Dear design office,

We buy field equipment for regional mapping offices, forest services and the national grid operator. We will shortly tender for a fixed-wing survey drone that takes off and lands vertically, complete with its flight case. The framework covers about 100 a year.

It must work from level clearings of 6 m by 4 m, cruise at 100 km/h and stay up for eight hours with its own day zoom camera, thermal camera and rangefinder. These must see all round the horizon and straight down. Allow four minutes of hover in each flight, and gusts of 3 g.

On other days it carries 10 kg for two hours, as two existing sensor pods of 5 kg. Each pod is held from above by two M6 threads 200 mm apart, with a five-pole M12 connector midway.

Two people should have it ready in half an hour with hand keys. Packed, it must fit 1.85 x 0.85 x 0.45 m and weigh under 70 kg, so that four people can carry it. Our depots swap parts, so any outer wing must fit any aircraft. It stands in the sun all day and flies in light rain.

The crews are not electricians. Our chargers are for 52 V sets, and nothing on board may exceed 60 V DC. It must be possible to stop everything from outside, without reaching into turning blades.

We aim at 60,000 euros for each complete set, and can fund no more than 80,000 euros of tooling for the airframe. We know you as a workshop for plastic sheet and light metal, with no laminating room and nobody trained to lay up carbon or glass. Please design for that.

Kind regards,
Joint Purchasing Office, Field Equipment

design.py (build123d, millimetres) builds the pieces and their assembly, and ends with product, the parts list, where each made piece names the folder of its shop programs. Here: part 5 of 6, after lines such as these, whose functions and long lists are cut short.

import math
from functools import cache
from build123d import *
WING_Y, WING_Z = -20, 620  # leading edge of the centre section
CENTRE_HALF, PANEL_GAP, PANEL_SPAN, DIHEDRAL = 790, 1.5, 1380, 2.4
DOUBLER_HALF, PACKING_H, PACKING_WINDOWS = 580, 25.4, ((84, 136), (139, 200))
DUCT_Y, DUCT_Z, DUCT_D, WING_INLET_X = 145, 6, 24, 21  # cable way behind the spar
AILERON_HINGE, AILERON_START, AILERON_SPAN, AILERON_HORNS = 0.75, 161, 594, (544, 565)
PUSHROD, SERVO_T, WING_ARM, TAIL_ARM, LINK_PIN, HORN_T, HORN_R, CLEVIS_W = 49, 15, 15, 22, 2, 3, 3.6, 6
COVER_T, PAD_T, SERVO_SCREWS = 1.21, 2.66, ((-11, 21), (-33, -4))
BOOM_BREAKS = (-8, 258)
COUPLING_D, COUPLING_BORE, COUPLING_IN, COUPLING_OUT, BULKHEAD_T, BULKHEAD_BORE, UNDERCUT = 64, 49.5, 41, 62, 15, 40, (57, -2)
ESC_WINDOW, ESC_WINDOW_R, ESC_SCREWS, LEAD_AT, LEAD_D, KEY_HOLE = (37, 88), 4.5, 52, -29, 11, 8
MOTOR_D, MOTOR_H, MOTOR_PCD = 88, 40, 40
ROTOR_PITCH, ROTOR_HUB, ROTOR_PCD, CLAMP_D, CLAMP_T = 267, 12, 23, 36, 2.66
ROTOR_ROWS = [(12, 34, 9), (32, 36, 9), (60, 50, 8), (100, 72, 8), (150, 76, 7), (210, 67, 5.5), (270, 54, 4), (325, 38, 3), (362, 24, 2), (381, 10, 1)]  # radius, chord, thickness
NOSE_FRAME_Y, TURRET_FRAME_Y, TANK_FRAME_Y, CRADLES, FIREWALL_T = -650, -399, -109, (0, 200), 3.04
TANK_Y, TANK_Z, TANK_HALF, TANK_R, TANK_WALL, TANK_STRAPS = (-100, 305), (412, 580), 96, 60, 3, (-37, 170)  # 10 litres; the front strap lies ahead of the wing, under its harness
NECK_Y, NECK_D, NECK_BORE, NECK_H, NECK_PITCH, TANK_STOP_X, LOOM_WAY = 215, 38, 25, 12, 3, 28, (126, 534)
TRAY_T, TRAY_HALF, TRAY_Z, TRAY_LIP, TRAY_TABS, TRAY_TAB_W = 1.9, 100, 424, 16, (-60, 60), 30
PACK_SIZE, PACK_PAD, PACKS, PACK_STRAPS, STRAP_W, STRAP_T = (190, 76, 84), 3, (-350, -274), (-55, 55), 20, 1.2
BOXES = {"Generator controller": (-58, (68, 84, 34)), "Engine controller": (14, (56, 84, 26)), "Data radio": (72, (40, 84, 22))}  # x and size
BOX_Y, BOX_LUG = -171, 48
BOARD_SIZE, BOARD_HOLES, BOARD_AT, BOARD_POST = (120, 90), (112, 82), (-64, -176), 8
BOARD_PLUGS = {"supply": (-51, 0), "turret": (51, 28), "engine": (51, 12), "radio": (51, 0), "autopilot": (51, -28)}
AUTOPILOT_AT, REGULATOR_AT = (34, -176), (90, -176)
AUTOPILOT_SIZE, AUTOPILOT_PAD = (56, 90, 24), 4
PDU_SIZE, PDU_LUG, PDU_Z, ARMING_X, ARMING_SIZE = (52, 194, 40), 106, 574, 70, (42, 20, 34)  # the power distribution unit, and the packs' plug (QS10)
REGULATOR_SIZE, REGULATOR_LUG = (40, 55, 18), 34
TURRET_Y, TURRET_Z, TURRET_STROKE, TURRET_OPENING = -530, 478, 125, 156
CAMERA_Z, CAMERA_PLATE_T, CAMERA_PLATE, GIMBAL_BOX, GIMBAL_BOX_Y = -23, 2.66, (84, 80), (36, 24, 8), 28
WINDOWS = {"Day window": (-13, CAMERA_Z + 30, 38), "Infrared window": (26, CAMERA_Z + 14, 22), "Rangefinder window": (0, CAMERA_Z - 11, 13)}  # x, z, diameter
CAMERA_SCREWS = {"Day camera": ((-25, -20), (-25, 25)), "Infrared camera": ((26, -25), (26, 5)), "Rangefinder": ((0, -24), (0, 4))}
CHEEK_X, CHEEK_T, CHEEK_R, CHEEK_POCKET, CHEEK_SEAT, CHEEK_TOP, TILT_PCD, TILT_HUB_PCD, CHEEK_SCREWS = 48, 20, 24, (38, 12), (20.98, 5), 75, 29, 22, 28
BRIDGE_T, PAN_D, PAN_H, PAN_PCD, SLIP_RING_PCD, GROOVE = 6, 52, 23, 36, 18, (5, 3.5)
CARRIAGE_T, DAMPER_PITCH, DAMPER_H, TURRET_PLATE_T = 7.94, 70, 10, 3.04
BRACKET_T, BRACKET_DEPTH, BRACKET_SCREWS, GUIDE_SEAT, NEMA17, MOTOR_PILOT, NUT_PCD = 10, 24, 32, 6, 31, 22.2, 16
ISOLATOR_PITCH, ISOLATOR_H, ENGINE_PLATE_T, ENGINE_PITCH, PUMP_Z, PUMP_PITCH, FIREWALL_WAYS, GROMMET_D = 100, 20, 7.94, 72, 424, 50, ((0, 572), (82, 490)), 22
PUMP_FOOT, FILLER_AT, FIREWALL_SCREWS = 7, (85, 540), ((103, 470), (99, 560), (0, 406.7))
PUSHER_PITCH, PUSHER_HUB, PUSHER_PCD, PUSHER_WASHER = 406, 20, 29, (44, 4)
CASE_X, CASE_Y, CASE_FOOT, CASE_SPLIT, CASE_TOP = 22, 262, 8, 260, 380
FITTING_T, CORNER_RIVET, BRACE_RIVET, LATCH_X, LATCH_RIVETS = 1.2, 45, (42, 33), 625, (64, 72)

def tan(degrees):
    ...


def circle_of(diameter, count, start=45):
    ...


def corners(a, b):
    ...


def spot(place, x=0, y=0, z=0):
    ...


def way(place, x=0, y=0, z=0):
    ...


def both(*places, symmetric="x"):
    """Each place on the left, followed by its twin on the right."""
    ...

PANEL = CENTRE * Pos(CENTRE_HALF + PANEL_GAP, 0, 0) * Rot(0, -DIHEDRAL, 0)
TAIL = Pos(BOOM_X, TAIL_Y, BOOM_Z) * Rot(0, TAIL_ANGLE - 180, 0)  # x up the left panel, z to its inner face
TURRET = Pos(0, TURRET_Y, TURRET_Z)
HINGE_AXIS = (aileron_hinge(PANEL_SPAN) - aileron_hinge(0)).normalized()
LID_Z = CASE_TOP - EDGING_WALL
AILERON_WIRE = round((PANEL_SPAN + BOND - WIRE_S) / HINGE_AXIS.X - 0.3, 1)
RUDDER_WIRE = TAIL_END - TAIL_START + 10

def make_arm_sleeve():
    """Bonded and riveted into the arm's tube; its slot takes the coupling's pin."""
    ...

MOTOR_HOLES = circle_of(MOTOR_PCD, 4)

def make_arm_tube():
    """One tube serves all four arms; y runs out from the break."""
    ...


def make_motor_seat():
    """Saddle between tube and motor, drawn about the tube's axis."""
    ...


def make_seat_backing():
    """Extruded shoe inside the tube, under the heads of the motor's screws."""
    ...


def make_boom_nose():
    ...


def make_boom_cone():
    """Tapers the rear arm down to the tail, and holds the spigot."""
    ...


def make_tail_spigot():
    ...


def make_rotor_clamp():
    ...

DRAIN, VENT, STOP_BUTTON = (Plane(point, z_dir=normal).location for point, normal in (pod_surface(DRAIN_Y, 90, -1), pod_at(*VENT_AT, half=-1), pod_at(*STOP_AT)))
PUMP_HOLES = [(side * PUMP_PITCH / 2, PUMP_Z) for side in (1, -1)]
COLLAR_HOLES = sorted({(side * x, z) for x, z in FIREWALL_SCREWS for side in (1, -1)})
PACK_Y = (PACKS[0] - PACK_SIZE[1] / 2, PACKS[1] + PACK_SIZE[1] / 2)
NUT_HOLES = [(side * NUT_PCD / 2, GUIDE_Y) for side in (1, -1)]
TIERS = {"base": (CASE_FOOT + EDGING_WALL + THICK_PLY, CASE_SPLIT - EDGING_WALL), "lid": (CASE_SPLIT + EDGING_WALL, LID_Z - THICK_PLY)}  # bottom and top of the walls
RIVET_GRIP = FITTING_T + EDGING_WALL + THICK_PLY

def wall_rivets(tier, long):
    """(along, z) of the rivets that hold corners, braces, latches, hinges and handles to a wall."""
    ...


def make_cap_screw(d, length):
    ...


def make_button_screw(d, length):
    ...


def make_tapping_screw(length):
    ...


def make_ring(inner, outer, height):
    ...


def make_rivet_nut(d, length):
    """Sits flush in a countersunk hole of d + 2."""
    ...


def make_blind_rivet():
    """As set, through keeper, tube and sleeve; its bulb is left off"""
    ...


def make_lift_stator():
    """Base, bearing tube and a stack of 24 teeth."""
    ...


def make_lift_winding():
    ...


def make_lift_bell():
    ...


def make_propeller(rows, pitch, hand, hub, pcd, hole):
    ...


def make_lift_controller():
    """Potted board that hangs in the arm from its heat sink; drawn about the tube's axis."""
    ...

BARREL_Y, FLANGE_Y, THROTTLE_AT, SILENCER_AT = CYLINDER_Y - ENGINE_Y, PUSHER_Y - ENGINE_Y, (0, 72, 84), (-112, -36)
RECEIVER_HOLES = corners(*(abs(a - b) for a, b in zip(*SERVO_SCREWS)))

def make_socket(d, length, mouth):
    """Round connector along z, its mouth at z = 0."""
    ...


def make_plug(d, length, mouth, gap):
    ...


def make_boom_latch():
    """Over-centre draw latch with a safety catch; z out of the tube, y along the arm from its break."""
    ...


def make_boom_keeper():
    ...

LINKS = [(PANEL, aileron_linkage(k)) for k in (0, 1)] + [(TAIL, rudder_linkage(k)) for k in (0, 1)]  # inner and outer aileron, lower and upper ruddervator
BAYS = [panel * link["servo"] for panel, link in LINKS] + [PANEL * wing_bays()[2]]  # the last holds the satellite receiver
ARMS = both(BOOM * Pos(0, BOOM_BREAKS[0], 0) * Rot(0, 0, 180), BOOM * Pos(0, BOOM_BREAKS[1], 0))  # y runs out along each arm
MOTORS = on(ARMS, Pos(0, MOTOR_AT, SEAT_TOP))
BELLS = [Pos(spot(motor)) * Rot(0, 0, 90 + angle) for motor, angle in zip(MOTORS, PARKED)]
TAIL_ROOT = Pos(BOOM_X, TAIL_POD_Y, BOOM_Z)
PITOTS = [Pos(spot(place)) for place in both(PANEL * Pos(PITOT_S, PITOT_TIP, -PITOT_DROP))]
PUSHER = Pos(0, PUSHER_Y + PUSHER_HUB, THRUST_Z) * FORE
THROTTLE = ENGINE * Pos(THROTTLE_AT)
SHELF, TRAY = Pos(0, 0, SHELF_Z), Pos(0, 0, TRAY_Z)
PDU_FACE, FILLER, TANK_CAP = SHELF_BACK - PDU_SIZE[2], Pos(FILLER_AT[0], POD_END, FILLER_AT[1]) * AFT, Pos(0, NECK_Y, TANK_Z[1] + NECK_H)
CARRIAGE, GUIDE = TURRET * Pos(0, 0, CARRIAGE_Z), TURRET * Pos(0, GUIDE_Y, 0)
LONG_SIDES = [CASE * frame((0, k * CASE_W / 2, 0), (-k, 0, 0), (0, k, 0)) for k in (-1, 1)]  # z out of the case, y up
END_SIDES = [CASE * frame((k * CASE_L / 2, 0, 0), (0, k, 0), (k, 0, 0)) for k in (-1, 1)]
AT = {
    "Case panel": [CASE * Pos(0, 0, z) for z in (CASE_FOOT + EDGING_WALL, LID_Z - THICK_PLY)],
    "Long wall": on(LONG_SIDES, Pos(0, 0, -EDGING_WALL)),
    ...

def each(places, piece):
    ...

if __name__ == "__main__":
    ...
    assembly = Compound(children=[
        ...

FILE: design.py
        *each(AT["Boom plug"], make_socket(COUPLING_BORE - 0.3, 21, 36)),  # Boom socket
        *each(AT["Boom plug"], make_plug(44, 26, 36, 0)),  # Boom plug
        *each(AT["Boom latch"], make_boom_latch()),  # Boom latch
        *each(AT["Boom latch"], make_boom_keeper()),  # Boom keeper
        *each(AT["Latch screw"], make_tapping_screw(9.5)),  # Latch screw
        *each(ARMS, make_arm_tube()),  # Arm tube
        *each(ARMS, make_arm_sleeve()),  # Arm sleeve
        *each(AT["Keeper rivet"], make_blind_rivet()),  # Keeper rivet
        *each(AT["Arm end"][:2], make_boom_nose()),  # Boom nose
        *each(AT["Arm end"][2:], make_boom_cone()),  # Boom cone
        *each(both(TAIL_ROOT), make_tail_spigot()),  # Tail spigot
        *each(AT["Motor seat"], make_motor_seat()),  # Motor seat
        *each(AT["Motor seat"], make_seat_backing()),  # Seat backing
        *each(AT["Lead sleeve"], make_ring(LEAD_D - 2, LEAD_D - 0.2, 8)),  # Lead sleeve
        *each(AT["Motor screw, thread lock"], make_cap_screw(4, 20)),  # Motor screw, thread lock
        *each(MOTORS, make_lift_stator()),  # Lift stator
        *each(MOTORS, make_lift_winding()),  # Lift winding
        *each(AT["Lift bearing"], make_ring(12, 24, 6)),  # Lift bearing
        *each(BELLS, make_lift_bell()),  # Lift bell
        *each(AT["Rotor"][0::3], make_propeller(ROTOR_ROWS, ROTOR_PITCH, 1, ROTOR_HUB, ROTOR_PCD, 3.2)),  # Anticlockwise rotor
        *each(AT["Rotor"][1:3], make_propeller(ROTOR_ROWS, ROTOR_PITCH, -1, ROTOR_HUB, ROTOR_PCD, 3.2)),  # Clockwise rotor
        *each(AT["Rotor clamp"], make_rotor_clamp()),  # Rotor clamp
        *each(AT["Rotor screw, thread lock"], make_cap_screw(3, 20)),  # Rotor screw, thread lock
        *each(AT["Lift controller"], make_lift_controller()),  # Lift controller
        *each(AT["Controller nut"], make_rivet_nut(3, 9)),  # Controller nut
        *each(AT["Controller screw, thread lock"], make_button_screw(3, 8)),  # Controller screw, thread lock
    ])

    # ------------------------------------------------------------ what each piece is

    def made(material, finish, *names, **words):
        return {name: {"folder": name.lower().replace(" ", "_"), "material": material, "finish": finish, **words} for name in names}

    def standard(size, *names):
        return {name: {"bought": size} for name in names}

    def unit(name, finish, material, *parts, **words):
        """A bought unit; each part is its name, its grams and its threads."""
        return {part: {"bought": name, "finish": finish, "material": material, "grams": grams, **({"threads": sum(threads, [])} if threads else {}), **words} for part, grams, *threads in parts}

    def thread(d, spots, start, end, axis=Axis.Z, male=False):
        def point(a, b, along):
            return (a, b, along) if axis == Axis.Z else (a, along, b)
        return [{"male": male, "d": d, "pitch": {2.5: 0.45, 3: 0.5, 4: 0.7, 5: 0.8, 6: 1, 16: 1}[d], "from": point(a, b, start), "to": point(a, b, end)} for a, b in spots]

    ALUMINIUM, SECTION, STEEL, MIDDLE = "aluminium 6061-T6", "aluminium 6063-T6", "mild steel S235", [(0, 0)]
    ENGINE_UNIT = "four-stroke petrol engine 80 cc 4.5 kW, fuel injected, with 600 W starter-generator, throttle servo and crank encoder"
    pieces = {
        **made("plywood", "black paint", "Case panel", "Base long wall", "Base end wall", "Lid long wall", "Lid end wall"),
        **made(SECTION, "aluminium", "Long edging", "Short edging", "Base upright", "Lid upright", "Long valance", "Short valance", "Seat backing"),
        **made("ASA", "white plastic", "Belly", "Pod top", "Hatch", "Centre top skin", "Centre bottom skin", "Left top skin", "Left bottom skin", "Right top skin", "Right bottom skin",
               "Tail outer skin", "Left tail inner skin", "Right tail inner skin", "Centre nose strip", "Left nose strip", "Right nose strip", "Tail nose strip",
               "Nose chine strip", "Turret chine strip", "Battery chine strip", "Tank chine strip"),
        **made("PA12", "white plastic", "Left wing saddle", "Right wing saddle", "Rear deck", "Belly pad", "Left inner aileron", "Left outer aileron", "Right inner aileron", "Right outer aileron",
               "Inner blister", "Outer blister", "Left winglet", "Right winglet", "Pitot mount", "Left ruddervator", "Right ruddervator", "Tail apex", "Left tail pod", "Right tail pod",
               "Boom saddle", "Boom nose", "Boom cone", "Ball housing", "Ball face", "Wing fairing", "Firewall collar", "Tank stop"),
        **made("plywood", "plywood", "Nose frame", "Turret frame", "Tank frame", "Front cradle", "Rear cradle", "Centre rib", "End rib", "Root rib", "Spar web", "Inner hinge rib",
               "Middle hinge rib", "Tip rib", "Panel rib A", "Panel rib B", "Panel rib C", "Panel rib D", "Inner rear spar", "Outer rear spar", "Tail hinge rib", "Tail rib", "Tail web",
               "Bay rib A", "Bay rib B", "Bay rib C", "Tail bay rib"),
        **made(ALUMINIUM, "aluminium", "Rail", "Centre spar", "Spar doubler", "Joiner socket", "Joiner", "Hard rib", "Wing foot", "Tail spar", "Spar plug", "Tail spigot", "Boom coupling", "Cover pad",
               "Camera plate", "Turret plate", "Turret carriage", "Lift bracket", "Tilt axle", "Socket packing", "Splice plate", "Arm sleeve", "Rail block", "Motor seat", "Rotor clamp"),
        **made(ALUMINIUM, "black anodised aluminium", "Firewall", "Engine plate", "Pusher washer", "Yoke bridge", "Yoke cheek"),
        **made(ALUMINIUM, "white paint", "Mid tube", "Arm tube", "Wing servo cover", "Tail servo cover"),
        **made("aluminium 5052-H32", "aluminium", "Battery tray", "Avionics shelf"),
        **made("stainless steel 304", "stainless steel", "Aileron hinge wire", "Tail hinge wire"),
        **made("hardened shaft steel", "steel", "Guide rod"),
        **made("phosphor bronze", "bronze", "Guide bush"),
        **made("HDPE", "white plastic", "Fuel tank", threads=[{"male": True, "d": NECK_D, "pitch": NECK_PITCH, "from": (0, NECK_Y, TANK_Z[1] + NECK_H), "to": (0, NECK_Y, TANK_Z[1] + 1)}]),
        **made("foam", "black foam", "Autopilot pad", "Battery pad", "Tank pad", "Case rack", "Lid pad"),
        **made("FR4", "green plastic", "Power board"),

        **standard("ISO4762 M2x5", "Slip ring screw"), **standard("ISO4762 M3x20", "Rotor screw, thread lock"),
        **standard("ISO4762 M4x20", "Motor screw, thread lock", "Deck screw, thread lock"), **standard("ISO4762 M5x16", "Engine screw, thread lock", "Rail screw, thread lock"),
        **standard("ISO4762 M5x35", "Pusher screw, locking patch"), **standard("ISO4762 M6x16", "Isolator screw, thread lock"), **standard("ISO4762 M6x35", "Wing bolt"),
        **standard("ISO7380 M2.5x5", "Cover screw", "Servo screw"), **standard("ISO7380 M3x6", "Box screw, thread lock", "Board screw", "Regulator screw"),
        **standard("ISO7380 M3x8", "Pan stator screw", "Tilt hub screw", "Axle screw", "Controller screw, thread lock"), **standard("ISO7380 M3x12", "Lead nut screw", "Tilt stator screw"),
        **standard("ISO7380 M3x14", "Lift drive screw"), **standard("ISO7380 M4x8", "Pump screw, thread lock", "Damper screw"), **standard("ISO7380 M4x10", "Socket screw, thread lock", "Firewall screw, thread lock"),
        **standard("ISO7380 M4x12", "Cheek screw", "Apex screw, locking patch"), **standard("ISO7380 M4x16", "Pad screw", "Frame screw", "Bracket screw", "Splice screw, thread lock"),
        **standard("ISO7380 M5x12", "Joiner bolt, locking patch"), **standard("ISO10642 M3x6", "Camera screw"), **standard("ISO10642 M3x10", "Pan rotor screw"),
        **standard("TAPPING 2.9x9.5", "Latch screw", "Ignition screw", "Face screw"),
        **standard("ISO10511 M4", "Frame nut"), **standard("ISO7040 M6", "Isolator nut"),
        **standard("ISO7089 M4", "Frame washer"), **standard("ISO4035 M10x1", "Filler nut"),
        **standard("CLINCH M3", "Box nut", "Shelf nut"), **standard("CLINCH M6", "Rail nut"), **standard(f"RIVET 4x{RIVET_GRIP:g}", "Case rivet"),
        **standard("INSERT M3x4", "Axle insert"), **standard("INSERT M4x8", "Collar insert", "Stop insert"), **standard("ISO2338 2x6", "Clevis pin"), **standard("ISO2338 5x10", "Clocking pin"), **standard("ISO2338 8x24", "Wing dowel"),
        **standard("BEARING 6801", "Tilt bearing inner ring", "Tilt bearing outer ring"),

        **unit("flight case ball corner", "zinc steel", STEEL, ("Ball corner", 85)),
        **unit("flight case corner castor", "zinc steel", STEEL, ("Corner castor", 160)),
        **unit("flight case corner brace", "zinc steel", STEEL, ("Corner brace", 35)),
        **unit("flight case butterfly latch", "zinc steel", STEEL, ("Case latch", 110), ("Case keeper", 50)),
        **unit("flight case hinge", "zinc steel", STEEL, ("Base hinge leaf", 60), ("Lid hinge leaf", 60)),
        **unit("flight case drop handle", "zinc steel", STEEL, ("Case handle", 130)),
        **unit("EPDM sponge cord 6", "black rubber", "rubber EPDM", ("Hatch seal", 22), ("Hatch end seal", 6)),
        **unit("rubber grommet 22 x 16 for 3 sheet", "black rubber", "rubber NBR", ("Firewall grommet", 2)),
        **unit("flanged rubber grommet 22 x 16 x 9", "black rubber", "rubber NBR", ("Frame grommet", 2)),
        **unit("louvred vent plug 10", "black plastic", "PA6", ("Vent", 0.3)),
        **unit("blind rivet 3.2 x 8", "stainless steel", "stainless steel 304", ("Keeper rivet", 0.5)),
        **unit("sintered bronze bush 2 x 3.5 x 3", "bronze", "sintered bronze", ("Wing bush", 0.15), ("Tail bush", 0.15), ("Horn bush", 0.15)),
        **unit("brass capillary tube 2.5 x 2.05", "brass", "brass C260", ("Aileron tube", 2.6), ("Ruddervator tube", 2.8), ("Wire guide", 2.1)),
        **unit("two-part rigid polyurethane foaming resin, 32 g/l", "yellow foam", "foam", ("Centre core", 345), ("Left wing core", 138), ("Right wing core", 138), ("Left tail core", 65), ("Right tail core", 65)),
        **unit("countersunk rivet nut M5", "zinc steel", STEEL, ("Joiner nut", 2, thread(5, MIDDLE, 0, -12))),
        **unit("countersunk rivet nut M3", "zinc steel", STEEL, ("Controller nut", 0.9, thread(3, MIDDLE, 0, -9))),
        **unit("bonded nut plate M4, self-locking", "stainless steel", "stainless steel 304", ("Pad nut", 3, thread(4, MIDDLE, 0, 6))),
        **unit("blanking plug 12", "grey rubber", "silicone", ("Blanking plug", 0.3)),
        **unit("cable sleeve 11 x 9 x 8", "black plastic", "PA6", ("Lead sleeve", 0.3)),
        **unit("cable sleeve 7.75 x 6 x 10", "black plastic", "PA6", ("Aerial lead sleeve", 0.2)),
        **unit("bonded latch stud 4", "blackened steel", STEEL, ("Latch stud", 1.5)),
        **unit("rubber draw latch", "black rubber", "rubber EPDM", ("Hatch latch", 3)),
        **unit("over-centre draw latch with safety catch and keeper", "stainless steel", "stainless steel 304", ("Boom latch", 18), ("Boom keeper", 4)),
        **unit("flat wing latch", "dark grey plastic", "PA6-GF30", ("Wing latch", 4)),
        **unit("flat wing latch keeper", "dark grey plastic", "PA6-GF30", ("Wing keeper", 1)),
        **unit("knurled knob M5x10 with locking patch", "black plastic", "PA6-GF30", ("Tail knob", 6, thread(5, MIDDLE, 0, -10, male=True))),
        **unit("hexagon spacer M3x8, male and female", "brass", "brass C360", ("Board post", 1.6, thread(3, MIDDLE, 0, -5, male=True), thread(3, MIDDLE, BOARD_POST, BOARD_POST - 6))),
        **unit("webbing strap 20 with buckle", "black fabric", "fabric", ("Battery strap", 15), flexible=True),
        **unit("long webbing strap 20 with buckle", "black fabric", "fabric", ("Tank strap", 20), flexible=True),
        **unit("pultruded carbon strip 12 x 2", "black plastic", "carbon fibre", ("Spar cap", 50)),

        **unit("brushless outrunner motor 8322, 52 V, 110 Kv, 4.4 kW, sensorless", "black paint", ALUMINIUM, ("Lift stator", 460, thread(4, MOTOR_HOLES, 0, 5)), ("Lift bearing", 11),
               ("Lift bell", 260, thread(3, circle_of(ROTOR_PCD, 4), MOTOR_H, 32))),
        **unit("brushless outrunner motor 8322, 52 V, 110 Kv, 4.4 kW, sensorless", "copper", "copper", ("Lift winding", 22)),
        **unit("carbon propeller 30 x 10.5 CCW", "dark grey plastic", "carbon fibre", ("Anticlockwise rotor", 97)),
        **unit("carbon propeller 30 x 10.5 CW", "dark grey plastic", "carbon fibre", ("Clockwise rotor", 97)),
        **unit("brushless motor controller (ESC) 14S 80 A, potted", "grey paint", ALUMINIUM, ("Lift controller", 110)),
        **unit(ENGINE_UNIT, "dark grey paint", "aluminium A356",
               ("Crankcase", 900, thread(5, corners(ENGINE_PITCH, ENGINE_PITCH), 0, 14, Axis.Y)), ("Engine cylinder", 950), ("Crankshaft", 650, thread(5, circle_of(PUSHER_PCD, 4), FLANGE_Y, FLANGE_Y - 14, Axis.Y)),
               ("Generator stator", 380), ("Generator rotor", 240), ("Throttle body", 190), ("Throttle butterfly", 6), ("Air filter", 35)),
        **unit(ENGINE_UNIT, "stainless steel", "stainless steel 304", ("Silencer", 330)),
        **unit(ENGINE_UNIT, "red rubber", "silicone", ("Spark plug cap", 45)),
        **unit("carbon pusher propeller 22 x 16", "black plastic", "carbon fibre", ("Pusher propeller", 130)),
        **unit("rubber isolator 25 x 20 M6, male and female", "black rubber", "rubber NBR", ("Engine isolator", 28, thread(6, MIDDLE, 0, -12, male=True), thread(6, MIDDLE, ISOLATOR_H, ISOLATOR_H - 10))),
        **unit("shielded CDI ignition unit 12 V 0.6 A", "dark grey paint", ALUMINIUM, ("Ignition unit", 110)),
        **unit("fuel pump 12 V 0.8 A, 3 bar, with filter and regulator", "aluminium", ALUMINIUM, ("Fuel pump", 150, thread(4, [(x, 0) for x, _ in PUMP_HOLES], 0, PUMP_FOOT))),
        **unit("self-closing petrol filler valve, M10x1 bulkhead", "aluminium", ALUMINIUM, ("Filler valve", 9, [{"male": True, "d": 10, "pitch": 1, "from": (0, 0, 0), "to": (0, 0, -11)}])),
        **unit("petrol tank screw cap 38 with FKM seal and elbows for pick-up, vent and filler", "black plastic", "acetal (POM)",
               ("Tank cap", 25, [{"male": False, "d": NECK_D, "pitch": NECK_PITCH, "from": (0, 0, 1.5 - NECK_H), "to": (0, 0, 0)}])),
        **unit("digital servo 15 mm, 8 V 2.5 A, 2.4 N m, steel gears, magnetic encoder", "black anodised aluminium", ALUMINIUM,
               ("Servo", 38, thread(2.5, SERVO_SCREWS, -SERVO_T / 2, -1), thread(2.5, SERVO_SCREWS, SERVO_T / 2, 1)), ("Aileron servo arm", 2), ("Tail servo arm", 2.5)),
        **unit("pushrod M3 with two clevises", "steel", STEEL, ("Pushrod", 4)),

        **unit("lithium polymer battery 7S 25.9 V 16 Ah 25C, with protection board and thermistor", "dark grey plastic", "PVC", ("Lift battery", 2450)),
        **unit("starter-generator controller and charger 52 V 600 W, on CAN, with encoder input: starts the engine, and parks and holds the propeller", "black anodised aluminium", ALUMINIUM, ("Generator controller", 260)),
        **unit("servo regulator 80 V to 8 V 25 A, with surge diode", "black anodised aluminium", ALUMINIUM, ("Servo regulator", 75)),
        **unit("engine control unit 12 V 2 A", "black anodised aluminium", ALUMINIUM, ("Engine controller", 140)),
        **unit("data and video radio 12 V 1 A", "aluminium", ALUMINIUM, ("Data radio", 110)),
        **unit("autopilot 5 V 2 A with a second supply from its servo rail, three inertial units, barometer and CAN", "black anodised aluminium", ALUMINIUM, ("Autopilot", 120)),
        **unit("RTK satellite receiver 5 V with patch aerial and compass, on CAN, moving baseline", "black plastic", "ABS", ("Satellite receiver", 32, thread(2.5, RECEIVER_HOLES, 0, 6))),
        **unit("latching stop button 16 mm, two break contacts, 60 V 1 A, IP67", "red plastic", "PA6", ("Stop button", 22, thread(16, MIDDLE, 0, -12, male=True))),
        **unit("panel nut M16x1", "black plastic", "PA6", ("Stop button nut", 1, thread(16, MIDDLE, 0, 4))),
        **unit("sealed power distribution unit 60 V: solid-state contactor 200 A (400 peak), main fuse 250 A, four fuses 80 A, fuses 15, 7.5 and 5 A, socket QS10", "black plastic", "PA6-GF30",
               ("Power distribution unit", 420)),
        **unit("anti-spark battery plug QS10, 180 A (350 peak)", "black plastic", "PA6", ("Arming plug", 45)),
        **unit("keyed latching connector pair, 4 x 60 A (90 peak), 24 signal pins and coaxial", "black plastic", "PA6", ("Root socket", 45), ("Root plug", 45)),
        **unit("keyed push-pull connector pair, 12 pins and coaxial", "black plastic", "PA6", ("Wing socket", 10), ("Wing plug", 10)),
        **unit("keyed push-pull connector pair, 6 pins", "black plastic", "PA6", ("Tail socket", 7), ("Tail plug", 8)),
        **unit("keyed latching connector pair, 2 x 60 A (90 peak) and 8 signal pins", "black plastic", "PA6", ("Boom socket", 30), ("Boom plug", 30)),
        **unit("panel socket M12, 5 pins, 8 V 4 A and CAN, with cap", "black plastic", "PA6", ("Payload socket", 8)),
        **unit("pitot-static tube 8 x 275", "black paint", ALUMINIUM, ("Pitot tube", 20)),
        **unit("air data sensor 5 V", "black plastic", "ABS", ("Air data sensor", 6)),
        **unit("pitot cover with streamer", "#e8641e plastic", "PVC", ("Pitot cover", 18), ("Streamer cord", 1)),
        **unit("pitot cover with streamer", "#c8141e fabric", "fabric", ("Streamer", 5)),
        **unit("whip aerial, SMA", "black plastic", "TPU", ("Aerial", 14)),

        **unit("lead screw Tr8x2 with nut and NEMA 17 stepper motor 12 V 1 A, with encoder and driver", "steel", STEEL, ("Turret lift motor", 170, thread(3, corners(NEMA17, NEMA17), 0, 6)),
               ("Lead screw", 60), ("Lead nut", 14, thread(3, [(x, 0) for x, _ in NUT_HOLES], 0, 4))),
        **unit("rubber damper 13 x 10 M4, male and female", "black rubber", "rubber NR", ("Turret damper", 4, thread(4, MIDDLE, 0, -6, male=True), thread(4, MIDDLE, DAMPER_H, DAMPER_H - 6))),
        **unit("hollow-shaft gimbal motor 52 mm, 12 V 1 A, with absolute encoder and driver", "black anodised aluminium", ALUMINIUM,
               *((name, 75, thread(3, circle_of(PAN_PCD, 4), 0, 5.7)) for name in ("Pan stator", "Pan rotor"))),
        **unit("hollow-shaft gimbal motor 35 mm, 12 V 0.8 A, with absolute encoder and driver", "black anodised aluminium", ALUMINIUM,
               ("Tilt stator", 28, thread(3, circle_of(TILT_PCD, 3, 90), 0, 5.7)), ("Tilt rotor", 24, thread(3, circle_of(TILT_HUB_PCD, 3, 90), 0, 5.7))),
        **unit("capsule slip ring 12.5 with drive collar, 12 ways, 2 A and Ethernet", "black plastic", "PC", ("Slip ring stator", 6), ("Slip ring rotor", 3)),
        **unit("block camera 1080p, 30x zoom, 12 V 4 W", "dark grey paint", ALUMINIUM, ("Day camera", 260, thread(3, CAMERA_SCREWS["Day camera"], CAMERA_Z, CAMERA_Z + 5))),
        **unit("infrared camera core 640 x 512, 5 V 1.5 W", "black paint", ALUMINIUM, ("Infrared camera", 70, thread(3, CAMERA_SCREWS["Infrared camera"], CAMERA_Z, CAMERA_Z + 5))),
        **unit("laser rangefinder 4 km, 5 V 1 W", "black paint", ALUMINIUM, ("Rangefinder", 35, thread(3, CAMERA_SCREWS["Rangefinder"], CAMERA_Z - CAMERA_PLATE_T, CAMERA_Z - CAMERA_PLATE_T - 5))),
        **unit("gimbal controller 12 V 3 W with inertial unit and video encoder", "black anodised aluminium", ALUMINIUM, ("Gimbal controller", 30)),
        **unit("coated glass window 38 x 1.5", "clear", "glass", ("Day window", 4)),
        **unit("germanium window 22 x 1.5", "dark grey glass", "glass", ("Infrared window", 3)),
        **unit("coated glass window 13 x 1.5", "clear", "glass", ("Rangefinder window", 0.5)),
    }

    # ------------------------------------------------------------ order of assembly, and the joins that each step makes
    # The smaller machine screws are set with thread lock too, and the bolts and screws that are undone in the field (wing, joiners, apex, pusher propeller) have a locking patch, which can be used again.

    UP, DOWN, LEFT, RIGHT, AHEAD, ASTERN = (0, 0, 1), (0, 0, -1), (1, 0, 0), (-1, 0, 0), (0, -1, 0), (0, 1, 0)
    SIDES = {1: "Left", 2: "Right"}
    joins = []

    def names(name, *numbers):
        return [f"{name}-{n}" for n in numbers]

    def put(copies, toward=None, travel=60, **words):
        """One step. A word that names a join lists the copies that the new ones are joined to."""
        copies = [copies] if isinstance(copies, str) else copies
        for kind in ("glue", "press", "crimp", "snap", "tie"):
            others = words.pop(kind, [])
            joins.extend([copy, other, kind] for copy in copies for other in ([others] if isinstance(others, str) else others))
        return {"put": copies, **({"from": toward, "travel": travel} if toward else {}), **words}

    def fit(name, numbers=None, travel=60, places=None, toward=UP, **words):
        """A step for each copy, which comes along its own axis."""
        places = places or AT[name]
        return [put(f"{name}-{n}", way(places[n - 1], *toward), travel, **words) for n in numbers or range(1, len(places) + 1)]

    def group(name, steps, toward=None, travel=60, **words):
        return [{"group": name, "steps": steps}, put("@" + name, toward, travel, **words)]

    def copies_in(steps):
        return [copy for step in steps for copy in (copies_in(step["steps"]) if "group" in step else step["put"]) if copy[0] != "@"]

    def sided(side, vector):
        """A left-hand point or direction, on the left (odd) or on the right (even)."""
        x, y, z = vector
        return (x if side % 2 else -x, y, z)

    def case_half(tier):
        # The edging is riveted along its length as well as bonded; only the rivets of the fittings are drawn
        k, Tier = list(TIERS).index(tier), tier.title()
        inward, panel, longs, ends = (UP, DOWN)[k], f"Case panel-{k + 1}", names(f"{Tier} long wall", 1, 2), names(f"{Tier} end wall", 1, 2)
        counts = [2 * len(wall_rivets(t, long)) for t in TIERS for long in (True, False)]
        rivets = range(sum(counts[:2 * k]) + 1, sum(counts[:2 * k + 2]) + 1)
        steps = [put(panel), put(longs, inward, 300, glue=panel), put(ends, inward, 300, glue=[panel, *longs])]
        for n in (1, 2):
            for name, side, wall in (("Long", LONG_SIDES[n - 1], longs[n - 1]), ("Short", END_SIDES[n - 1], ends[n - 1])):
                steps += [put(f"{name} edging-{n + 2 * k}", way(side, z=1), glue=[panel, wall]), put(f"{name} valance-{n + 2 * k}", inward, glue=wall)]
        for n in (1, 2, 3, 4):
            steps += fit(f"{Tier} upright", [n], toward=(-1, -1, 0), glue=[longs[(n - 1) % 2], ends[(n - 1) // 2]])
        steps += fit("Ball corner", (3, 4, 5, 6) if k else (1, 2), 100, toward=(-1, -1, -1)) + fit("Corner brace", range(4 * k + 1, 4 * k + 5), 80, toward=(-1, -1, 0))
        steps += fit("Case handle", (5, 6) if k else (1, 2, 3, 4)) + ([] if k else fit("Corner castor", travel=100, toward=(-1, -1, -1)))
        steps.append(put(names(("Case rack", "Lid pad")[k], 1, 2, 3), inward, 300, glue=panel))
        steps += [] if k else [put(f"Case rack-{n + 3}", inward, 300, glue=[panel, f"Case rack-{n}"]) for n in (1, 2, 3)]
        on_catches = [n for n in rivets if abs(abs(spot(AT["Case rivet"][n - 1])[2] - CASE_SPLIT) - LATCH_RIVETS[1] / 2) < 1]
        return steps + fit("Case rivet", [n for n in rivets if n not in on_catches]), fit("Case rivet", on_catches)

    (case_base, base_rivets), (case_lid, lid_rivets) = case_half("base"), case_half("lid")
    case = [*case_base, *group("case lid", case_lid, UP), *(put([f"Case latch-{n}", f"Case keeper-{n}"], AHEAD) for n in (1, 2)), *(put([f"Base hinge leaf-{n}", f"Lid hinge leaf-{n}"], ASTERN) for n in (1, 2)), *base_rivets, *lid_rivets]

    cameras = [put("Camera plate-1"), put("Rangefinder-1", DOWN), *fit("Camera screw", (5, 6)), put(["Day camera-1", "Infrared camera-1"], UP, 80), *fit("Camera screw", (1, 2, 3, 4)),
               put("Gimbal controller-1", DOWN, glue="Camera plate-1")]
    ball_face = [put("Ball face-1"), put([f"{name}-1" for name in WINDOWS], AHEAD, glue="Ball face-1")]
    # The knurled inserts of ball, collar and tank stops are melted in, not pressed cold
    ball = [put("Ball housing-1"), *fit("Axle insert", press="Ball housing-1"), put(["Tilt rotor-1", "Tilt stator-1"], LEFT), *fit("Tilt hub screw", travel=20), put("Tilt axle-1", RIGHT), *fit("Axle screw"),
            *group("cameras", cameras, AHEAD, 120), *group("ball face", ball_face, AHEAD), *fit("Face screw")]
    idle_cheek = [put("Yoke cheek-2"), put(["Tilt bearing outer ring-1", "Tilt bearing inner ring-1"], LEFT)]
    joins += [["Tilt bearing outer ring-1", "Yoke cheek-2", "press"], ["Tilt bearing inner ring-1", "Tilt axle-1", "press"]]
    pan_head = [put("Turret plate-1"), put(["Pan rotor-1", "Pan stator-1"], DOWN), *fit("Pan stator screw"), put(["Slip ring stator-1", "Slip ring rotor-1"], UP), *fit("Slip ring screw")]
    joins += [["Slip ring rotor-1", "Pan rotor-1", "glue"]]
    yoke = [*group("ball", ball), put("Yoke cheek-1", LEFT), *fit("Tilt stator screw"), *group("idle cheek", idle_cheek, RIGHT)]
    carriage = [put("Turret carriage-1"), *fit("Guide bush", glue="Turret carriage-1"), *fit("Turret damper")]
    turret = [*carriage, *group("pan head", pan_head, UP), *fit("Damper screw"), put("Yoke bridge-1", DOWN), *fit("Pan rotor screw"), *group("yoke", yoke, DOWN), *fit("Cheek screw")]
    turret_lift = [put("Turret frame-1"), put("Lift bracket-2", AHEAD), *fit("Bracket screw", (3, 4)), put(["Turret lift motor-1", "Lead screw-1", "Lead nut-1"], UP, 230), *fit("Lift drive screw", travel=200),
                   *group("turret", turret, DOWN, 260), *fit("Lead nut screw", travel=200),
                   put(names("Guide rod", 1, 2), DOWN, 240), put("Lift bracket-1", DOWN), *fit("Bracket screw", (1, 2))]

    shelf = [put("Avionics shelf-1"), put(names("Shelf nut", *range(1, 7)), DOWN, press="Avionics shelf-1"), *fit("Board post"), put("Autopilot pad-1", UP, glue="Avionics shelf-1"),
             put("Autopilot-1", UP, glue="Autopilot pad-1")]
    tank_frame = [put("Tank frame-1"), put("Frame grommet-1", ASTERN, glue="Tank frame-1"), put("Tank pad-1", ASTERN, glue="Tank frame-1"), *(put([f"Root socket-{n}", f"Root plug-{n}"], ASTERN) for n in SIDES)]
    bay = [put("Battery tray-1"), put(names("Box nut", *range(1, 7)), DOWN, press="Battery tray-1"), put("Battery pad-1", UP, glue="Battery tray-1"), put([f"{name}-1" for name in BOXES], UP),
           *fit("Box screw, thread lock"), *group("tank frame", tank_frame, ASTERN), *group("avionics", shelf, AHEAD, 330), *fit("Frame screw", (1, 2), 330), put("Power board-1", UP, 80), *fit("Board screw", travel=80),
           put("Servo regulator-1", UP, 80), *fit("Regulator screw", travel=80), put("Power distribution unit-1", AHEAD, 330), *fit("Frame screw", (3, 4), 330), *fit("Frame washer"), *fit("Frame nut"), *group("turret lift", turret_lift, AHEAD)]
    firewall = [put("Firewall-1"), *fit("Firewall grommet", snap="Firewall-1"), put("Fuel pump-1", AHEAD), *fit("Pump screw, thread lock"), put("Filler valve-1", ASTERN), put("Filler nut-1", AHEAD),
                *fit("Engine isolator"), *fit("Isolator nut")]
    for n in SIDES:
        firewall += [*group(f"tank stop {n}", [put(f"Tank stop-{n}"), *fit("Stop insert", [n], press=f"Tank stop-{n}")], AHEAD), *fit("Firewall screw, thread lock", [len(COLLAR_HOLES) + n])]
    engine = [put([f"{name}-1" for name, piece in pieces.items() if piece.get("bought") == ENGINE_UNIT]), put("Engine plate-1", AHEAD), *fit("Engine screw, thread lock")]
    frames = ["Nose frame-1", "Turret frame-1", "Tank frame-1", "Firewall collar-1"]
    strips = [f"{name} chine strip-{n}" for name in ("Nose", "Turret", "Battery", "Tank") for n in SIDES]
    joins += [*([name, "Battery tray-1", "glue"] for name in frames[1:3]), *([name, "Belly-1", "glue"] for name in frames[1:]), *(["Pod top-1", name, "glue"] for name in ("Belly-1", *frames, *strips))]
    pod = [put("Belly-1"), *fit("Pad nut", travel=150, glue="Belly-1"), put("Belly pad-1", DOWN), *fit("Pad screw"), *fit("Vent", glue="Belly-1"),
           put(["Nose frame-1", "Front cradle-1", "Rear cradle-1"], UP, 150, glue="Belly-1"), *group("bay", bay, UP, 150),
           *group("collar", [put("Firewall collar-1"), *fit("Collar insert", press="Firewall collar-1")], UP, 150), put(strips, UP, glue="Belly-1")]

    for n in SIDES:
        rail = [put(f"Rail-{n}"), put(names("Rail nut", n, n + 2), DOWN, press=f"Rail-{n}"), put(f"Rail block-{n}", DOWN, glue=f"Rail-{n}")]
        pod += group(f"rail {n}", rail, ASTERN, 520)
        joins += [["Tank frame-1", name, "glue"] for name in (f"Rail-{n}", f"Root socket-{n}")]
    pod_top = [put("Pod top-1"), *fit("Latch stud", (1, 2, 3, 4), 20, toward=DOWN, glue="Pod top-1"), put("Stop button-1", way(STOP_BUTTON, z=1)), put("Stop button nut-1", way(STOP_BUTTON, z=-1))]
    # The tank goes into the finished pod from astern, and comes out the same way. The straps of tank and packs are buckled, not tied
    pod += [*group("pod top", pod_top, UP, 200), put(["Left wing saddle-1", "Right wing saddle-1"], UP, glue="Pod top-1"), *group("tank", [put("Fuel tank-1"), put("Tank cap-1", UP)], ASTERN, 480),
            *group("firewall", firewall, ASTERN, 100), *fit("Firewall screw, thread lock", range(1, len(COLLAR_HOLES) + 1)), *fit("Rail screw, thread lock"),
            put(names("Tank strap", 1, 2), in_place="tied", tie=["Fuel tank-1", "Rail-1", "Rail-2"]), put("Rear deck-1", UP), *fit("Deck screw, thread lock"), put("Ignition unit-1", UP), *fit("Ignition screw"),
            *group("engine", engine, ASTERN), *fit("Isolator screw, thread lock", travel=300), put("Pusher propeller-1", ASTERN), put("Pusher washer-1", ASTERN), *fit("Pusher screw, locking patch")]

    def mid_boom(side):
        steps = [put(f"Mid tube-{side}"), put(f"Boom saddle-{side}", UP, glue=f"Mid tube-{side}"), *fit("Payload socket", [side], glue=f"Mid tube-{side}")]
        for arm in (side, side + 2):
            out = way(ARMS[arm - 1], y=1)
            steps += [put(f"Boom coupling-{arm}", out, glue=f"Mid tube-{side}"), put([f"Boom socket-{arm}", f"Boom plug-{arm}"], out), *fit("Clocking pin", [arm], press=f"Boom coupling-{arm}")]
            joins.append([f"Boom socket-{arm}", f"Boom coupling-{arm}", "glue"])
        return steps

    centre_wing = [put("Centre spar-1"), put("Spar doubler-1", LEFT, CENTRE_HALF + DOUBLER_HALF + 10, glue="Centre spar-1")]
    centre_ribs = [(name, n + side) for name, n in (("Hard rib", 0), ("Centre rib", 0), ("Centre rib", 2), ("Centre rib", 4), ("Hard rib", 2), ("End rib", 0)) for side in SIDES]
    centre_wing += [put(f"{name}-{n}", sided(n, LEFT), CENTRE_HALF, glue="Centre spar-1") for name, n in centre_ribs]
    centre_ribs, centre_skins = [f"{name}-{n}" for name, n in centre_ribs], ["Centre bottom skin-1", "Centre top skin-1"]
    centre_wing += [*group("centre lower skin", [put(centre_skins[0]), put("Centre nose strip-1", UP, glue=centre_skins[0])], DOWN), put(centre_skins[1], UP, glue=[*centre_ribs, centre_skins[0], "Centre nose strip-1"]),
                    put("Centre core-1", in_place="poured", glue=centre_skins), put("Wing fairing-1", UP, glue=centre_skins[1])]
    joins += [[name, centre_skins[0], "glue"] for name in centre_ribs]
    for n in range(1, 9):
        centre_wing.append(put(f"Wing foot-{n}", DOWN, glue=f"Hard rib-{2 * (n > 4) + 2 - n % 2}"))
    for side in SIDES:
        centre_wing += [put([f"Wing socket-{side}", f"Wing plug-{side}"], sided(side, way(PANEL, x=1))), put(f"Wing latch-{side}", UP, glue="Centre top skin-1"), *group(f"mid boom {side}", mid_boom(side), DOWN),
                        *fit("Wing bolt", (side + 4, side + 6)), *fit("Blanking plug", (side, side + 2), 20, snap="Centre top skin-1")]
        joins.append([f"Wing socket-{side}", f"End rib-{side}", "glue"])

    def rotor_name(arm):
        return ("Anticlockwise rotor-1", "Clockwise rotor-1", "Clockwise rotor-2", "Anticlockwise rotor-2")[arm - 1]

    def boom_arm(arm):
        out, tube = way(ARMS[arm - 1], y=1), f"Arm tube-{arm}"
        steps = [put(tube), put(f"Arm sleeve-{arm}", way(ARMS[arm - 1], y=-1), 80, glue=tube), *fit("Controller nut", (arm, arm + 4), crimp=tube), put(f"Seat backing-{arm}", out, 120), put(f"Motor seat-{arm}", UP), put(f"Lead sleeve-{arm}", UP, glue=f"Motor seat-{arm}"),
                 put([f"Lift stator-{arm}", f"Lift winding-{arm}", *names("Lift bearing", arm, arm + 4), f"Lift bell-{arm}"], UP),
                 *fit("Motor screw, thread lock", range(arm, 17, 4), 100), put(f"Lift controller-{arm}", UP, 100), *fit("Controller screw, thread lock", (arm, arm + 4), 80)]
        if arm < 3:
            steps.append(put(f"Boom nose-{arm}", out, glue=tube))
        else:
            n = arm - 2
            steps += [put(f"Boom cone-{n}", out, glue=tube), put(f"Tail spigot-{n}", out, 80, glue=f"Boom cone-{n}"), put([f"Tail socket-{n}", f"Tail plug-{n}"], out)]
            joins.append([f"Tail socket-{n}", f"Tail spigot-{n}", "glue"])
        return [*steps, put(rotor_name(arm), UP), put(f"Rotor clamp-{arm}", UP), *fit("Rotor screw, thread lock", range(arm, 17, 4))]

    def link_names(k):
        """Cover, servo arm, control surface and their joint's name for linkage k."""
        side, tail, second = SIDES[2 - k % 2], k > 4, (k - 1) // 2 % 2
        if tail:
            return f"Tail servo cover-{k - 4}", f"Tail servo arm-{k - 4}", f"{side} ruddervator-{second + 1}", f"{side.lower()} {('lower', 'upper')[second]} ruddervator"
        surface = f"{side} {('inner', 'outer')[second]} aileron"
        return f"Wing servo cover-{k}", f"Aileron servo arm-{k}", f"{surface}-1", surface.lower()

    def link_frame(k, part):
        panel, link = LINKS[(k - 1) // 2]
        return panel * link[part]

    def bay_steps(k, cover, load):
        """Screws a servo or a receiver to its cover, and the cover into bay k."""
        below = sided(k, way(BAYS[(k - 1) // 2], z=-1))
        loaded = [put(cover), put(load, tuple(-v for v in below)), *fit("Servo screw", (k, k + 10))]
        return [*group(f"bay {k}", loaded, below, 80), *fit("Cover screw", range(k, 41, 10))]

    def servo_steps(k):
        cover, arm, _, _ = link_names(k)
        beside, clear = (sided(k, v) for v in (way(link_frame(k, "rod"), x=CLEVIS_W + 0.4), way(link_frame(k, "rod"), z=70 if k < 5 else -70)))
        # Each pin stays in its clevis under a spring clip, and comes out by hand
        return [*bay_steps(k, cover, [f"Servo-{k}", arm]), put(f"Pushrod-{k}", clear, 70), *(put(f"Clevis pin-{n}", path=[beside, clear], press=f"Pushrod-{k}") for n in (k, k + 8))]

    def surface_steps(k):
        """A control surface with its hinge tubes, the farthest first, and the bush in its horn."""
        surface, (name, count) = link_names(k)[2], ("Aileron tube", 3) if k < 5 else ("Ruddervator tube", 2)
        first = 2 - k % 2 + 2 * count * ((k - 1) // 2 % 2)
        return [put(surface), *fit(name, range(first, first + 2 * count, 2), AILERON_SPAN + 10, glue=surface), *fit("Horn bush", [k], 10, glue=surface)]

    surfaces = {k: surface_steps(k) for k in range(1, 9)}

    def outer_panel(n):
        Side, (out, root, aft, ahead, up, down) = SIDES[n], (sided(n, way(PANEL, *v)) for v in (LEFT, RIGHT, ASTERN, AHEAD, UP, DOWN))
        web, caps, bottom, top, winglet, strip = f"Spar web-{n}", names("Spar cap", n, n + 2), f"{Side} bottom skin-1", f"{Side} top skin-1", f"{Side} winglet-1", f"{Side} nose strip-1"
        inner, middle, outer = ([f"{name}-{n}" for name in part] for part in (("Inner hinge rib", "Panel rib A", "Panel rib B", "Bay rib A", "Bay rib B"), ["Middle hinge rib"], ("Panel rib C", "Panel rib D", "Bay rib C")))
        ribs, spars, ends = inner + middle + outer, [f"Inner rear spar-{n}", f"Outer rear spar-{n}"], [f"Root rib-{n}", f"Tip rib-{n}"]
        plates, packing, socket = names("Splice plate", n, n + 2), f"Socket packing-{n}", f"Joiner socket-{n}"
        steps = [put(web), put(plates[0], ahead, glue=web), put(plates[1], aft, glue=web), put(packing, ahead, glue=plates[0]), *fit("Splice screw, thread lock", (n, n + 2)),
                 put(socket, ahead, glue=packing), *fit("Socket screw, thread lock", (n, n + 2)), put(caps[0], down, glue=[web, *plates]), put(caps[1], up, glue=[web, *plates]),
                 put(ribs[0], aft, 200, glue=plates[1]), put(ribs[1:], aft, 200, glue=web), put(ends[0], root, glue=[web, socket]), put(ends[1], out, glue=web), put(f"Wing dowel-{n}", root, glue=ends[0]),
                 put(spars[0], aft, 150, glue=inner + middle), put(spars[1], aft, 150, glue=[*middle, *outer, ends[1]]), *fit("Wire guide", [n], 170, toward=DOWN, glue=ribs[0])]
        if n == 1:
            steps += fit("Aerial lead sleeve", travel=20, toward=DOWN, glue=web)
        for k, rib in enumerate((*inner[1:3], *middle, *outer[:2], ends[1])):
            steps += fit("Wing bush", [n + 2 * k], 10, glue=rib)
        steps += [*(step for k in (n, n + 2) for step in group(f"aileron {k}", surfaces[k], aft, 150)), put(f"Aileron hinge wire-{n}", sided(n, way(PANEL, *-HINGE_AXIS)), AILERON_WIRE + 30)]
        lower = [put(bottom), put(names("Cover pad", *(n + k for k in (0, 2, 8, 10, 12, 18))), up, glue=bottom), put([f"Air data sensor-{n}", strip], up, glue=bottom)]
        joins.extend([name, bottom, "glue"] for name in (caps[0], *ribs[:-1], *spars, *ends))  # the last rib stands on its pad
        joins.extend([f"Cover pad-{n + k}", rib, "glue"] for k, rib in zip((0, 10, 2, 12), (*inner[3:], outer[2], ends[1])))
        steps += [*group(f"lower skin {n}", lower, down, 80), put(winglet, up, glue=bottom), put(top, up, 80, glue=[bottom, strip, winglet, caps[1], *ribs, *spars, *ends]),
                  put(f"{Side} wing core-1", in_place="poured", glue=[bottom, top]), *servo_steps(n), *servo_steps(n + 2), *bay_steps(n + 8, f"Wing servo cover-{n + 4}", f"Satellite receiver-{n}"),
                  put([f"Inner blister-{n}", f"Outer blister-{n}", f"Wing keeper-{n}"], up, glue=top), put(f"Pitot mount-{n}", down, glue=bottom),
                  put(f"Pitot tube-{n}", AHEAD, 200, glue=f"Pitot mount-{n}")]
        # The aerial screws onto an SMA socket, and only that is bonded into the skin
        return [*steps, put("Aerial-1", down, glue=bottom)] if n == 1 else steps

    def tail_panel(n):
        Side, (upward, downward, aft, inner, outer) = SIDES[n], (sided(n, way(TAIL, *v)) for v in (LEFT, RIGHT, ASTERN, UP, DOWN))
        spar, skins, webs, strip = f"Tail spar-{n}", [f"Tail outer skin-{n}", f"{Side} tail inner skin-1"], names("Tail web", n, n + 2), f"Tail nose strip-{n}"
        ribs = [f"{name}-{n + k}" for k in (0, 2, 4) for name in ("Tail hinge rib", "Tail bay rib", "Tail rib")][:7]
        joins.extend([name, skins[0], "glue"] for name in (*ribs, *webs))
        joins.extend([name, skins[1], "glue"] for name in (skins[0], strip, *ribs, *webs))
        joins.extend([f"Cover pad-{n + k}", rib, "glue"] for k, rib in zip((14, 4, 16, 6), (*ribs[:2], *ribs[3:5])))
        joins.extend([f"{Side} tail pod-1", name, "glue"] for name in (spar, ribs[0]))
        steps = [put(spar), put(f"Spar plug-{n}", upward, glue=spar), *(put(rib, upward, 900, glue=spar) for rib in ribs), put(webs[0], aft, glue=ribs[:4]), put(webs[1], aft, glue=ribs[3:])]
        for k, rib in enumerate(rib for rib in ribs if "bay" not in rib):
            steps += fit("Tail bush", [n + 2 * k], 10, glue=rib)
        return [*steps, *(step for k in (n + 4, n + 6) for step in group(f"ruddervator {k}", surfaces[k], aft, 120)), *group(f"outer skin {n}", [put(skins[0]), put(strip, inner, glue=skins[0])], outer),
                *group(f"inner skin {n}", [put(skins[1]), put(names("Cover pad", n + 4, n + 6, n + 14, n + 16), outer, glue=skins[1])], inner), put(f"{Side} tail core-1", in_place="poured", glue=skins),
                *servo_steps(n + 4), *servo_steps(n + 6), put(f"{Side} tail pod-1", downward, 80), put(f"Tail hinge wire-{n}", upward, RUDDER_WIRE + 40)]

    tail = [put("Tail apex-1"), *(step for n in SIDES for step in group(f"tail panel {n}", tail_panel(n), sided(n, way(TAIL, x=-1)), 80)), *fit("Apex screw, locking patch")]
    hatch = [put("Hatch-1"), *fit("Latch stud", (5, 6, 7, 8), 20, toward=DOWN, glue="Hatch-1"), put("Hatch seal-1", DOWN, glue="Hatch-1"), put("Hatch end seal-1", ASTERN, glue="Hatch-1")]
    aircraft = [*pod, *group("centre wing", centre_wing, UP, 100), *fit("Wing bolt", (1, 2, 3, 4)), *fit("Blanking plug", (9, 10), 20, snap="Wing fairing-1")]
    for arm in (1, 2, 3, 4):
        aircraft += group(f"arm {arm}", boom_arm(arm), way(ARMS[arm - 1], y=1), 100)
        for n in (arm, arm + 4):
            aircraft += [put([f"Boom latch-{n}", f"Boom keeper-{n}"], way(AT["Boom latch"][n - 1], z=1)), *fit("Latch screw", (n, n + 8))]
            aircraft += fit("Keeper rivet", (n, n + 8), crimp=[f"Boom keeper-{n}", f"Arm sleeve-{arm}"])
    aircraft += [*group("tail", tail, ASTERN, 100), *fit("Tail knob", travel=20)]
    for n in SIDES:
        joiner = [put(f"Joiner-{n}"), *fit("Joiner nut", (n, n + 2), crimp=f"Joiner-{n}")]
        aircraft += [*group(f"joiner {n}", joiner, sided(n, LEFT), 230), *group(f"outer panel {n}", outer_panel(n), sided(n, way(PANEL, x=1)), 260), *fit("Joiner bolt, locking patch", (n, n + 2)),
                     *fit("Blanking plug", [n + 4], 20, snap="Centre top skin-1"), *fit("Blanking plug", [n + 6], 20, snap=f"{SIDES[n]} top skin-1")]
    # The arming plug is held by its sprung contacts, and the hatch latches are hooked over their studs; both come off by hand
    aircraft += [put("Lift battery-1", UP, 260), put("Lift battery-2", UP, 260), put(names("Battery strap", 1, 2), in_place="tied", tie=names("Lift battery", 1, 2)), put("Arming plug-1", path=[(0, -20, 0), (0, 0, 150)], press="Power distribution unit-1"),
                 *group("hatch", hatch, UP, 120), *(step for n in (1, 2, 3, 4) for step in fit("Hatch latch", [n], snap=names("Latch stud", n, n + 4)))]
    covers = {f"{SIDES[n].lower()} pitot cover": [f"{name}-{n}" for name in ("Pitot cover", "Streamer cord", "Streamer")] for n in SIDES}
    order = [*case, *group("aircraft", aircraft, UP, 300), *(put(copies, AHEAD, 160) for copies in covers.values())]

    # ------------------------------------------------------------ axes

    def joint(name, kind, parent, child, at, axis, span=None, **words):
        return {"name": name, "type": kind, "on": parent, "moves": child, "at": at, "axis": axis, **({"range": span} if span else {}), **words}

    def drive(name, by, rated, peak, speed):
        return {"joint": name, "by": by, "rated": rated, "peak": peak, "speed": speed, "brake": False}

    ROTORS = ("front left rotor", "front right rotor", "rear left rotor", "rear right rotor")
    SURFACES = [link_names(k)[3] for k in range(1, 9)]
    ball_copies = [copy for copy in copies_in(ball) if copy != "Tilt stator-1"] + ["Tilt bearing inner ring-1"]
    lift_copies = [*copies_in(carriage), "Lead nut-1", *names("Lead nut screw", 1, 2), *names("Damper screw", 1, 2, 3, 4), "Turret plate-1", "Pan stator-1", *names("Pan stator screw", 1, 2, 3, 4),
                   "Slip ring stator-1", *names("Slip ring screw", 1, 2, 3)]
    bodies = {
        "carriage": lift_copies, "yoke": [copy for copy in copies_in(turret) if copy not in ball_copies + lift_copies], "ball": ball_copies, "lead screw": ["Lead screw-1"],
        "pusher": ["Crankshaft-1", "Generator rotor-1", "Pusher propeller-1", "Pusher washer-1", *names("Pusher screw, locking patch", 1, 2, 3, 4)], "butterfly": ["Throttle butterfly-1"],
    }
    joints = [
        joint("take-off", "slide", "case", "airframe", (0, sum(BOOM_BREAKS) / 2, LID_Z), UP, [0, 1200], loose=True),
        joint("pusher", "hinge", "airframe", "pusher", spot(PUSHER), AHEAD, after={"take-off": 600}),
        joint("throttle", "hinge", "airframe", "butterfly", spot(THROTTLE), LEFT, [0, 80]),
        joint("turret lift", "slide", "airframe", "carriage", spot(GUIDE), UP, [-TURRET_STROKE, 0], after={"take-off": 600}),
        joint("lead screw", "hinge", "airframe", "lead screw", spot(GUIDE), UP),
        joint("turret pan", "hinge", "carriage", "yoke", spot(TURRET), UP),
        joint("turret tilt", "hinge", "yoke", "ball", spot(TURRET), RIGHT, [-110, 20]),
    ]
    drives = [drive("pusher", ["Crankcase-1", "Crankshaft-1"], 6, 8, 42000), drive("throttle", ["Throttle body-1", "Throttle butterfly-1"], 0.2, 0.5, 400),
              drive("turret lift", ["Turret lift motor-1", "Lead screw-1"], 80, 120, 20), drive("turret pan", ["Pan stator-1", "Pan rotor-1"], 0.2, 0.4, 60), drive("turret tilt", ["Tilt stator-1", "Tilt rotor-1"], 0.06, 0.12, 60)]
    loops = []
    for arm, name in enumerate(ROTORS, 1):
        bodies[name] = [f"Lift bell-{arm}", rotor_name(arm), f"Rotor clamp-{arm}", *names("Rotor screw, thread lock", *range(arm, 17, 4))]
        joints.append(joint(name, "hinge", "airframe", name, spot(MOTORS[arm - 1]), UP if arm in (1, 4) else DOWN))
        drives.append(drive(name, [f"Lift stator-{arm}", f"Lift bell-{arm}"], 4.8, 7, 31200))
    for k, name in enumerate(SURFACES, 1):
        arm = link_names(k)[1]
        rod, throw = link_frame(k, "rod"), 20 if k < 5 else 25
        axis = sided(k, way(rod, x=1))
        bodies |= {name: copies_in(surfaces[k]), f"{name} servo arm": [arm], f"{name} pushrod": [f"Pushrod-{k}", *names("Clevis pin", k, k + 8)]}
        joints += [joint(name, "hinge", "airframe", name, sided(k, spot(link_frame(k, "hinge"))), axis, [-throw, throw]),
                   joint(f"{name} servo arm", "hinge", "airframe", f"{name} servo arm", sided(k, spot(link_frame(k, "output"))), axis),
                   joint(f"{name} pushrod", "hinge", f"{name} servo arm", f"{name} pushrod", sided(k, spot(rod, y=-PUSHROD)), axis)]
        loops.append({"between": [f"{name} pushrod", name], "at": sided(k, spot(rod)), "axis": axis})
        drives.append(drive(name, [f"Servo-{k}", arm], 0.8, 2.4, 400))
    moving = {copy for copies in bodies.values() for copy in copies}
    bodies = {"case": copies_in(case), "airframe": [copy for copy in copies_in(aircraft) if copy not in moving], **bodies, **covers}
    joints += [joint(name, "slide", "airframe", name, spot(pitot), AHEAD, [0, 150], loose=True) for name, pitot in zip(covers, PITOTS)]

    # The plugs of boxes and servos, hose clamps and cable ties are left off

    def cable(d, colour, *points, body="airframe"):
        """Runs straight from point to point, and round each corner on four diameters. A word among the points names the body of those after it."""
        line = []
        for point in points:
            if isinstance(point, str):
                body = point
            else:
                line.append((body, Vector(point)))
        runs = [b - a for (_, a), (_, b) in zip(line, line[1:])]
        through = [[*line[0], runs[0].normalized()]]
        for k, ((body, corner), a, b) in enumerate(zip(line[1:], runs, runs[1:])):
            reach = min(4 * d * max(tan(a.get_angle(b) / 2), 0.5), a.length * (0.49 if k else 0.95), b.length * (0.49 if k < len(runs) - 2 else 0.95))
            through += [[body, corner - a.normalized() * reach, a.normalized()], [body, corner + b.normalized() * reach, b.normalized()]]
        return {"d": d, "finish": f"{colour} rubber", "through": [*through, [*line[-1], runs[-1].normalized()]]}

    def lead(d, *points, body="airframe"):
        cores = {"red": (1, -1, 0), "black": (0, 1, -1), "white": (-1, 0, 1)}
        return [cable(d, colour, *(point if isinstance(point, str) else Vector(point) + Vector(shift) * (0.45 * d) for point in points), body=body) for colour, shift in cores.items()]

    def along(place, *points, side=1):
        return [sided(side, spot(place, *point)) for point in points]

    def board_plug(name, rise, shift=0):
        x, y = BOARD_PLUGS[name]
        return along(SHELF * Pos(*BOARD_AT, BOARD_POST + 1.6), (x, y + shift, 3), (x, y + shift, rise))

    def autopilot_port(x, y, rise):
        return along(SHELF * Pos(*AUTOPILOT_AT, AUTOPILOT_PAD + AUTOPILOT_SIZE[2]), (x, y, 0), (x, y, rise))

    def pdu_port(x, z, ahead):
        return [(x, PDU_FACE, PDU_Z + z), (x, PDU_FACE - ahead, PDU_Z + z)]

    def box_top(name, x, y, rise):
        return along(TRAY * Pos(BOXES[name][0], BOX_Y, BOXES[name][1][2]), (x, y, 0), (x, y, rise))

    def pack_lead(colour, x, y):
        """From a pack's top to the arming plug; the two lie side by side, so that their fields cancel."""
        return cable(8.5, colour, (x + 11, y, PACK_TOP), (x + 11, y, PDU_Z), (x, PACK_Y[1] + 10, PDU_Z), (x, PDU_FACE - ARMING_SIZE[2], PDU_Z))

    TRUNK_Z, DUCT, PACK_TOP, PACK_WAY = TANK_Z[1] + 10, (WING_Y + DUCT_Y, WING_Z + DUCT_Z - 1), TRAY_Z + PACK_PAD + PACK_SIZE[2], PACK_SIZE[0] / 2 + 11
    POLES, REGULATOR = ((1, "red"), (-1, "black")), SHELF * Pos(*REGULATOR_AT, REGULATOR_SIZE[2])
    button = [spot(STOP_BUTTON, z=z) for z in (-32, -48)]
    cables = [
        cable(8.5, "black", (33, PACKS[0] + 12, PACK_TOP), (33, PACKS[0] + 12, PACK_TOP + 30), (33, PACKS[1] - 12, PACK_TOP + 30), (33, PACKS[1] - 12, PACK_TOP)),
        pack_lead("red", ARMING_X - 5, PACKS[1] - 14), pack_lead("black", ARMING_X + 5, PACKS[0] + 24),
        *(cable(2, colour, (REGULATOR_AT[0] + 2 * pole, -130, PDU_Z - PDU_SIZE[0] / 2), *along(REGULATOR, (2 * pole, 46, -7), (2 * pole, REGULATOR_SIZE[1] / 2, -7))) for pole, colour in POLES),
        *(cable(3, colour, *along(REGULATOR, (-8, 2 * pole - 20, 0), (-8, 2 * pole - 20, 30)), *autopilot_port(20, 2 * pole - 20, 20)[::-1]) for pole, colour in POLES),
        *(cable(2.5, colour, *pdu_port(-80, 2 * pole - 16, 24 - 2.5 * pole), *board_plug("supply", 50 + 2 * pole, 2.5 * pole)[::-1]) for pole, colour in POLES),
        *(cable(3, colour, *pdu_port(-88, 0, 10 + 2 * pole), *((x, PDU_FACE - 10 - 2 * pole, z) for x, z in ((-116, PDU_Z), (-135, 545), (-134, 466), (-92, 452)))) for pole, colour in POLES),
        cable(2.5, "yellow", *button, (PACK_WAY, TURRET_Y, 522), (PACK_WAY + 6, TURRET_FRAME_Y, 522), (PACK_WAY + 6, PACK_Y[1], 522), *pdu_port(92, -18, 36)[::-1]),
        cable(2.5, "yellow", *button, (PACK_WAY, TURRET_Y, 500), (PACK_WAY + 6, TURRET_FRAME_Y, 500), (PACK_WAY + 6, PACK_Y[1] - 20, 478), (PACK_WAY, -218, 478), *box_top("Engine controller", 20, -38, 28)[::-1]),
        cable(3, "red", *board_plug("autopilot", 40), *autopilot_port(-20, -28, 25)[::-1]),
        cable(3, "red", *board_plug("turret", 30), *autopilot_port(-24, 28, 14)[::-1]),
        cable(3, "red", *board_plug("engine", 45), (-134, -172, 535), (-134, -172, 470), *box_top("Engine controller", -18, -1, 20)[::-1]),
        cable(3, "red", *board_plug("radio", 38), (-134, -182, 530), (-134, -182, 474), *box_top("Data radio", -10, -11, 30)[::-1]),
        cable(2.5, "grey", *autopilot_port(20, 4, 14), (134, -172, 532), (134, -172, 466), *box_top("Data radio", 10, -1, 20)[::-1]),
        cable(2.5, "grey", *autopilot_port(20, 10, 17), (134, -166, 535), (134, -166, 468), *box_top("Engine controller", 20, 5, 18)[::-1]),
        cable(2.5, "grey", *autopilot_port(-24, -38, 14), (-133, -214, 532), (-133, -214, 474), *box_top("Generator controller", -20, -38, 16)[::-1]),  # start, charge and park
        cable(2.5, "grey", *box_top("Engine controller", -20, 30, 24), *box_top("Generator controller", 24, 30, 16)[::-1]),  # crank angle
    ]
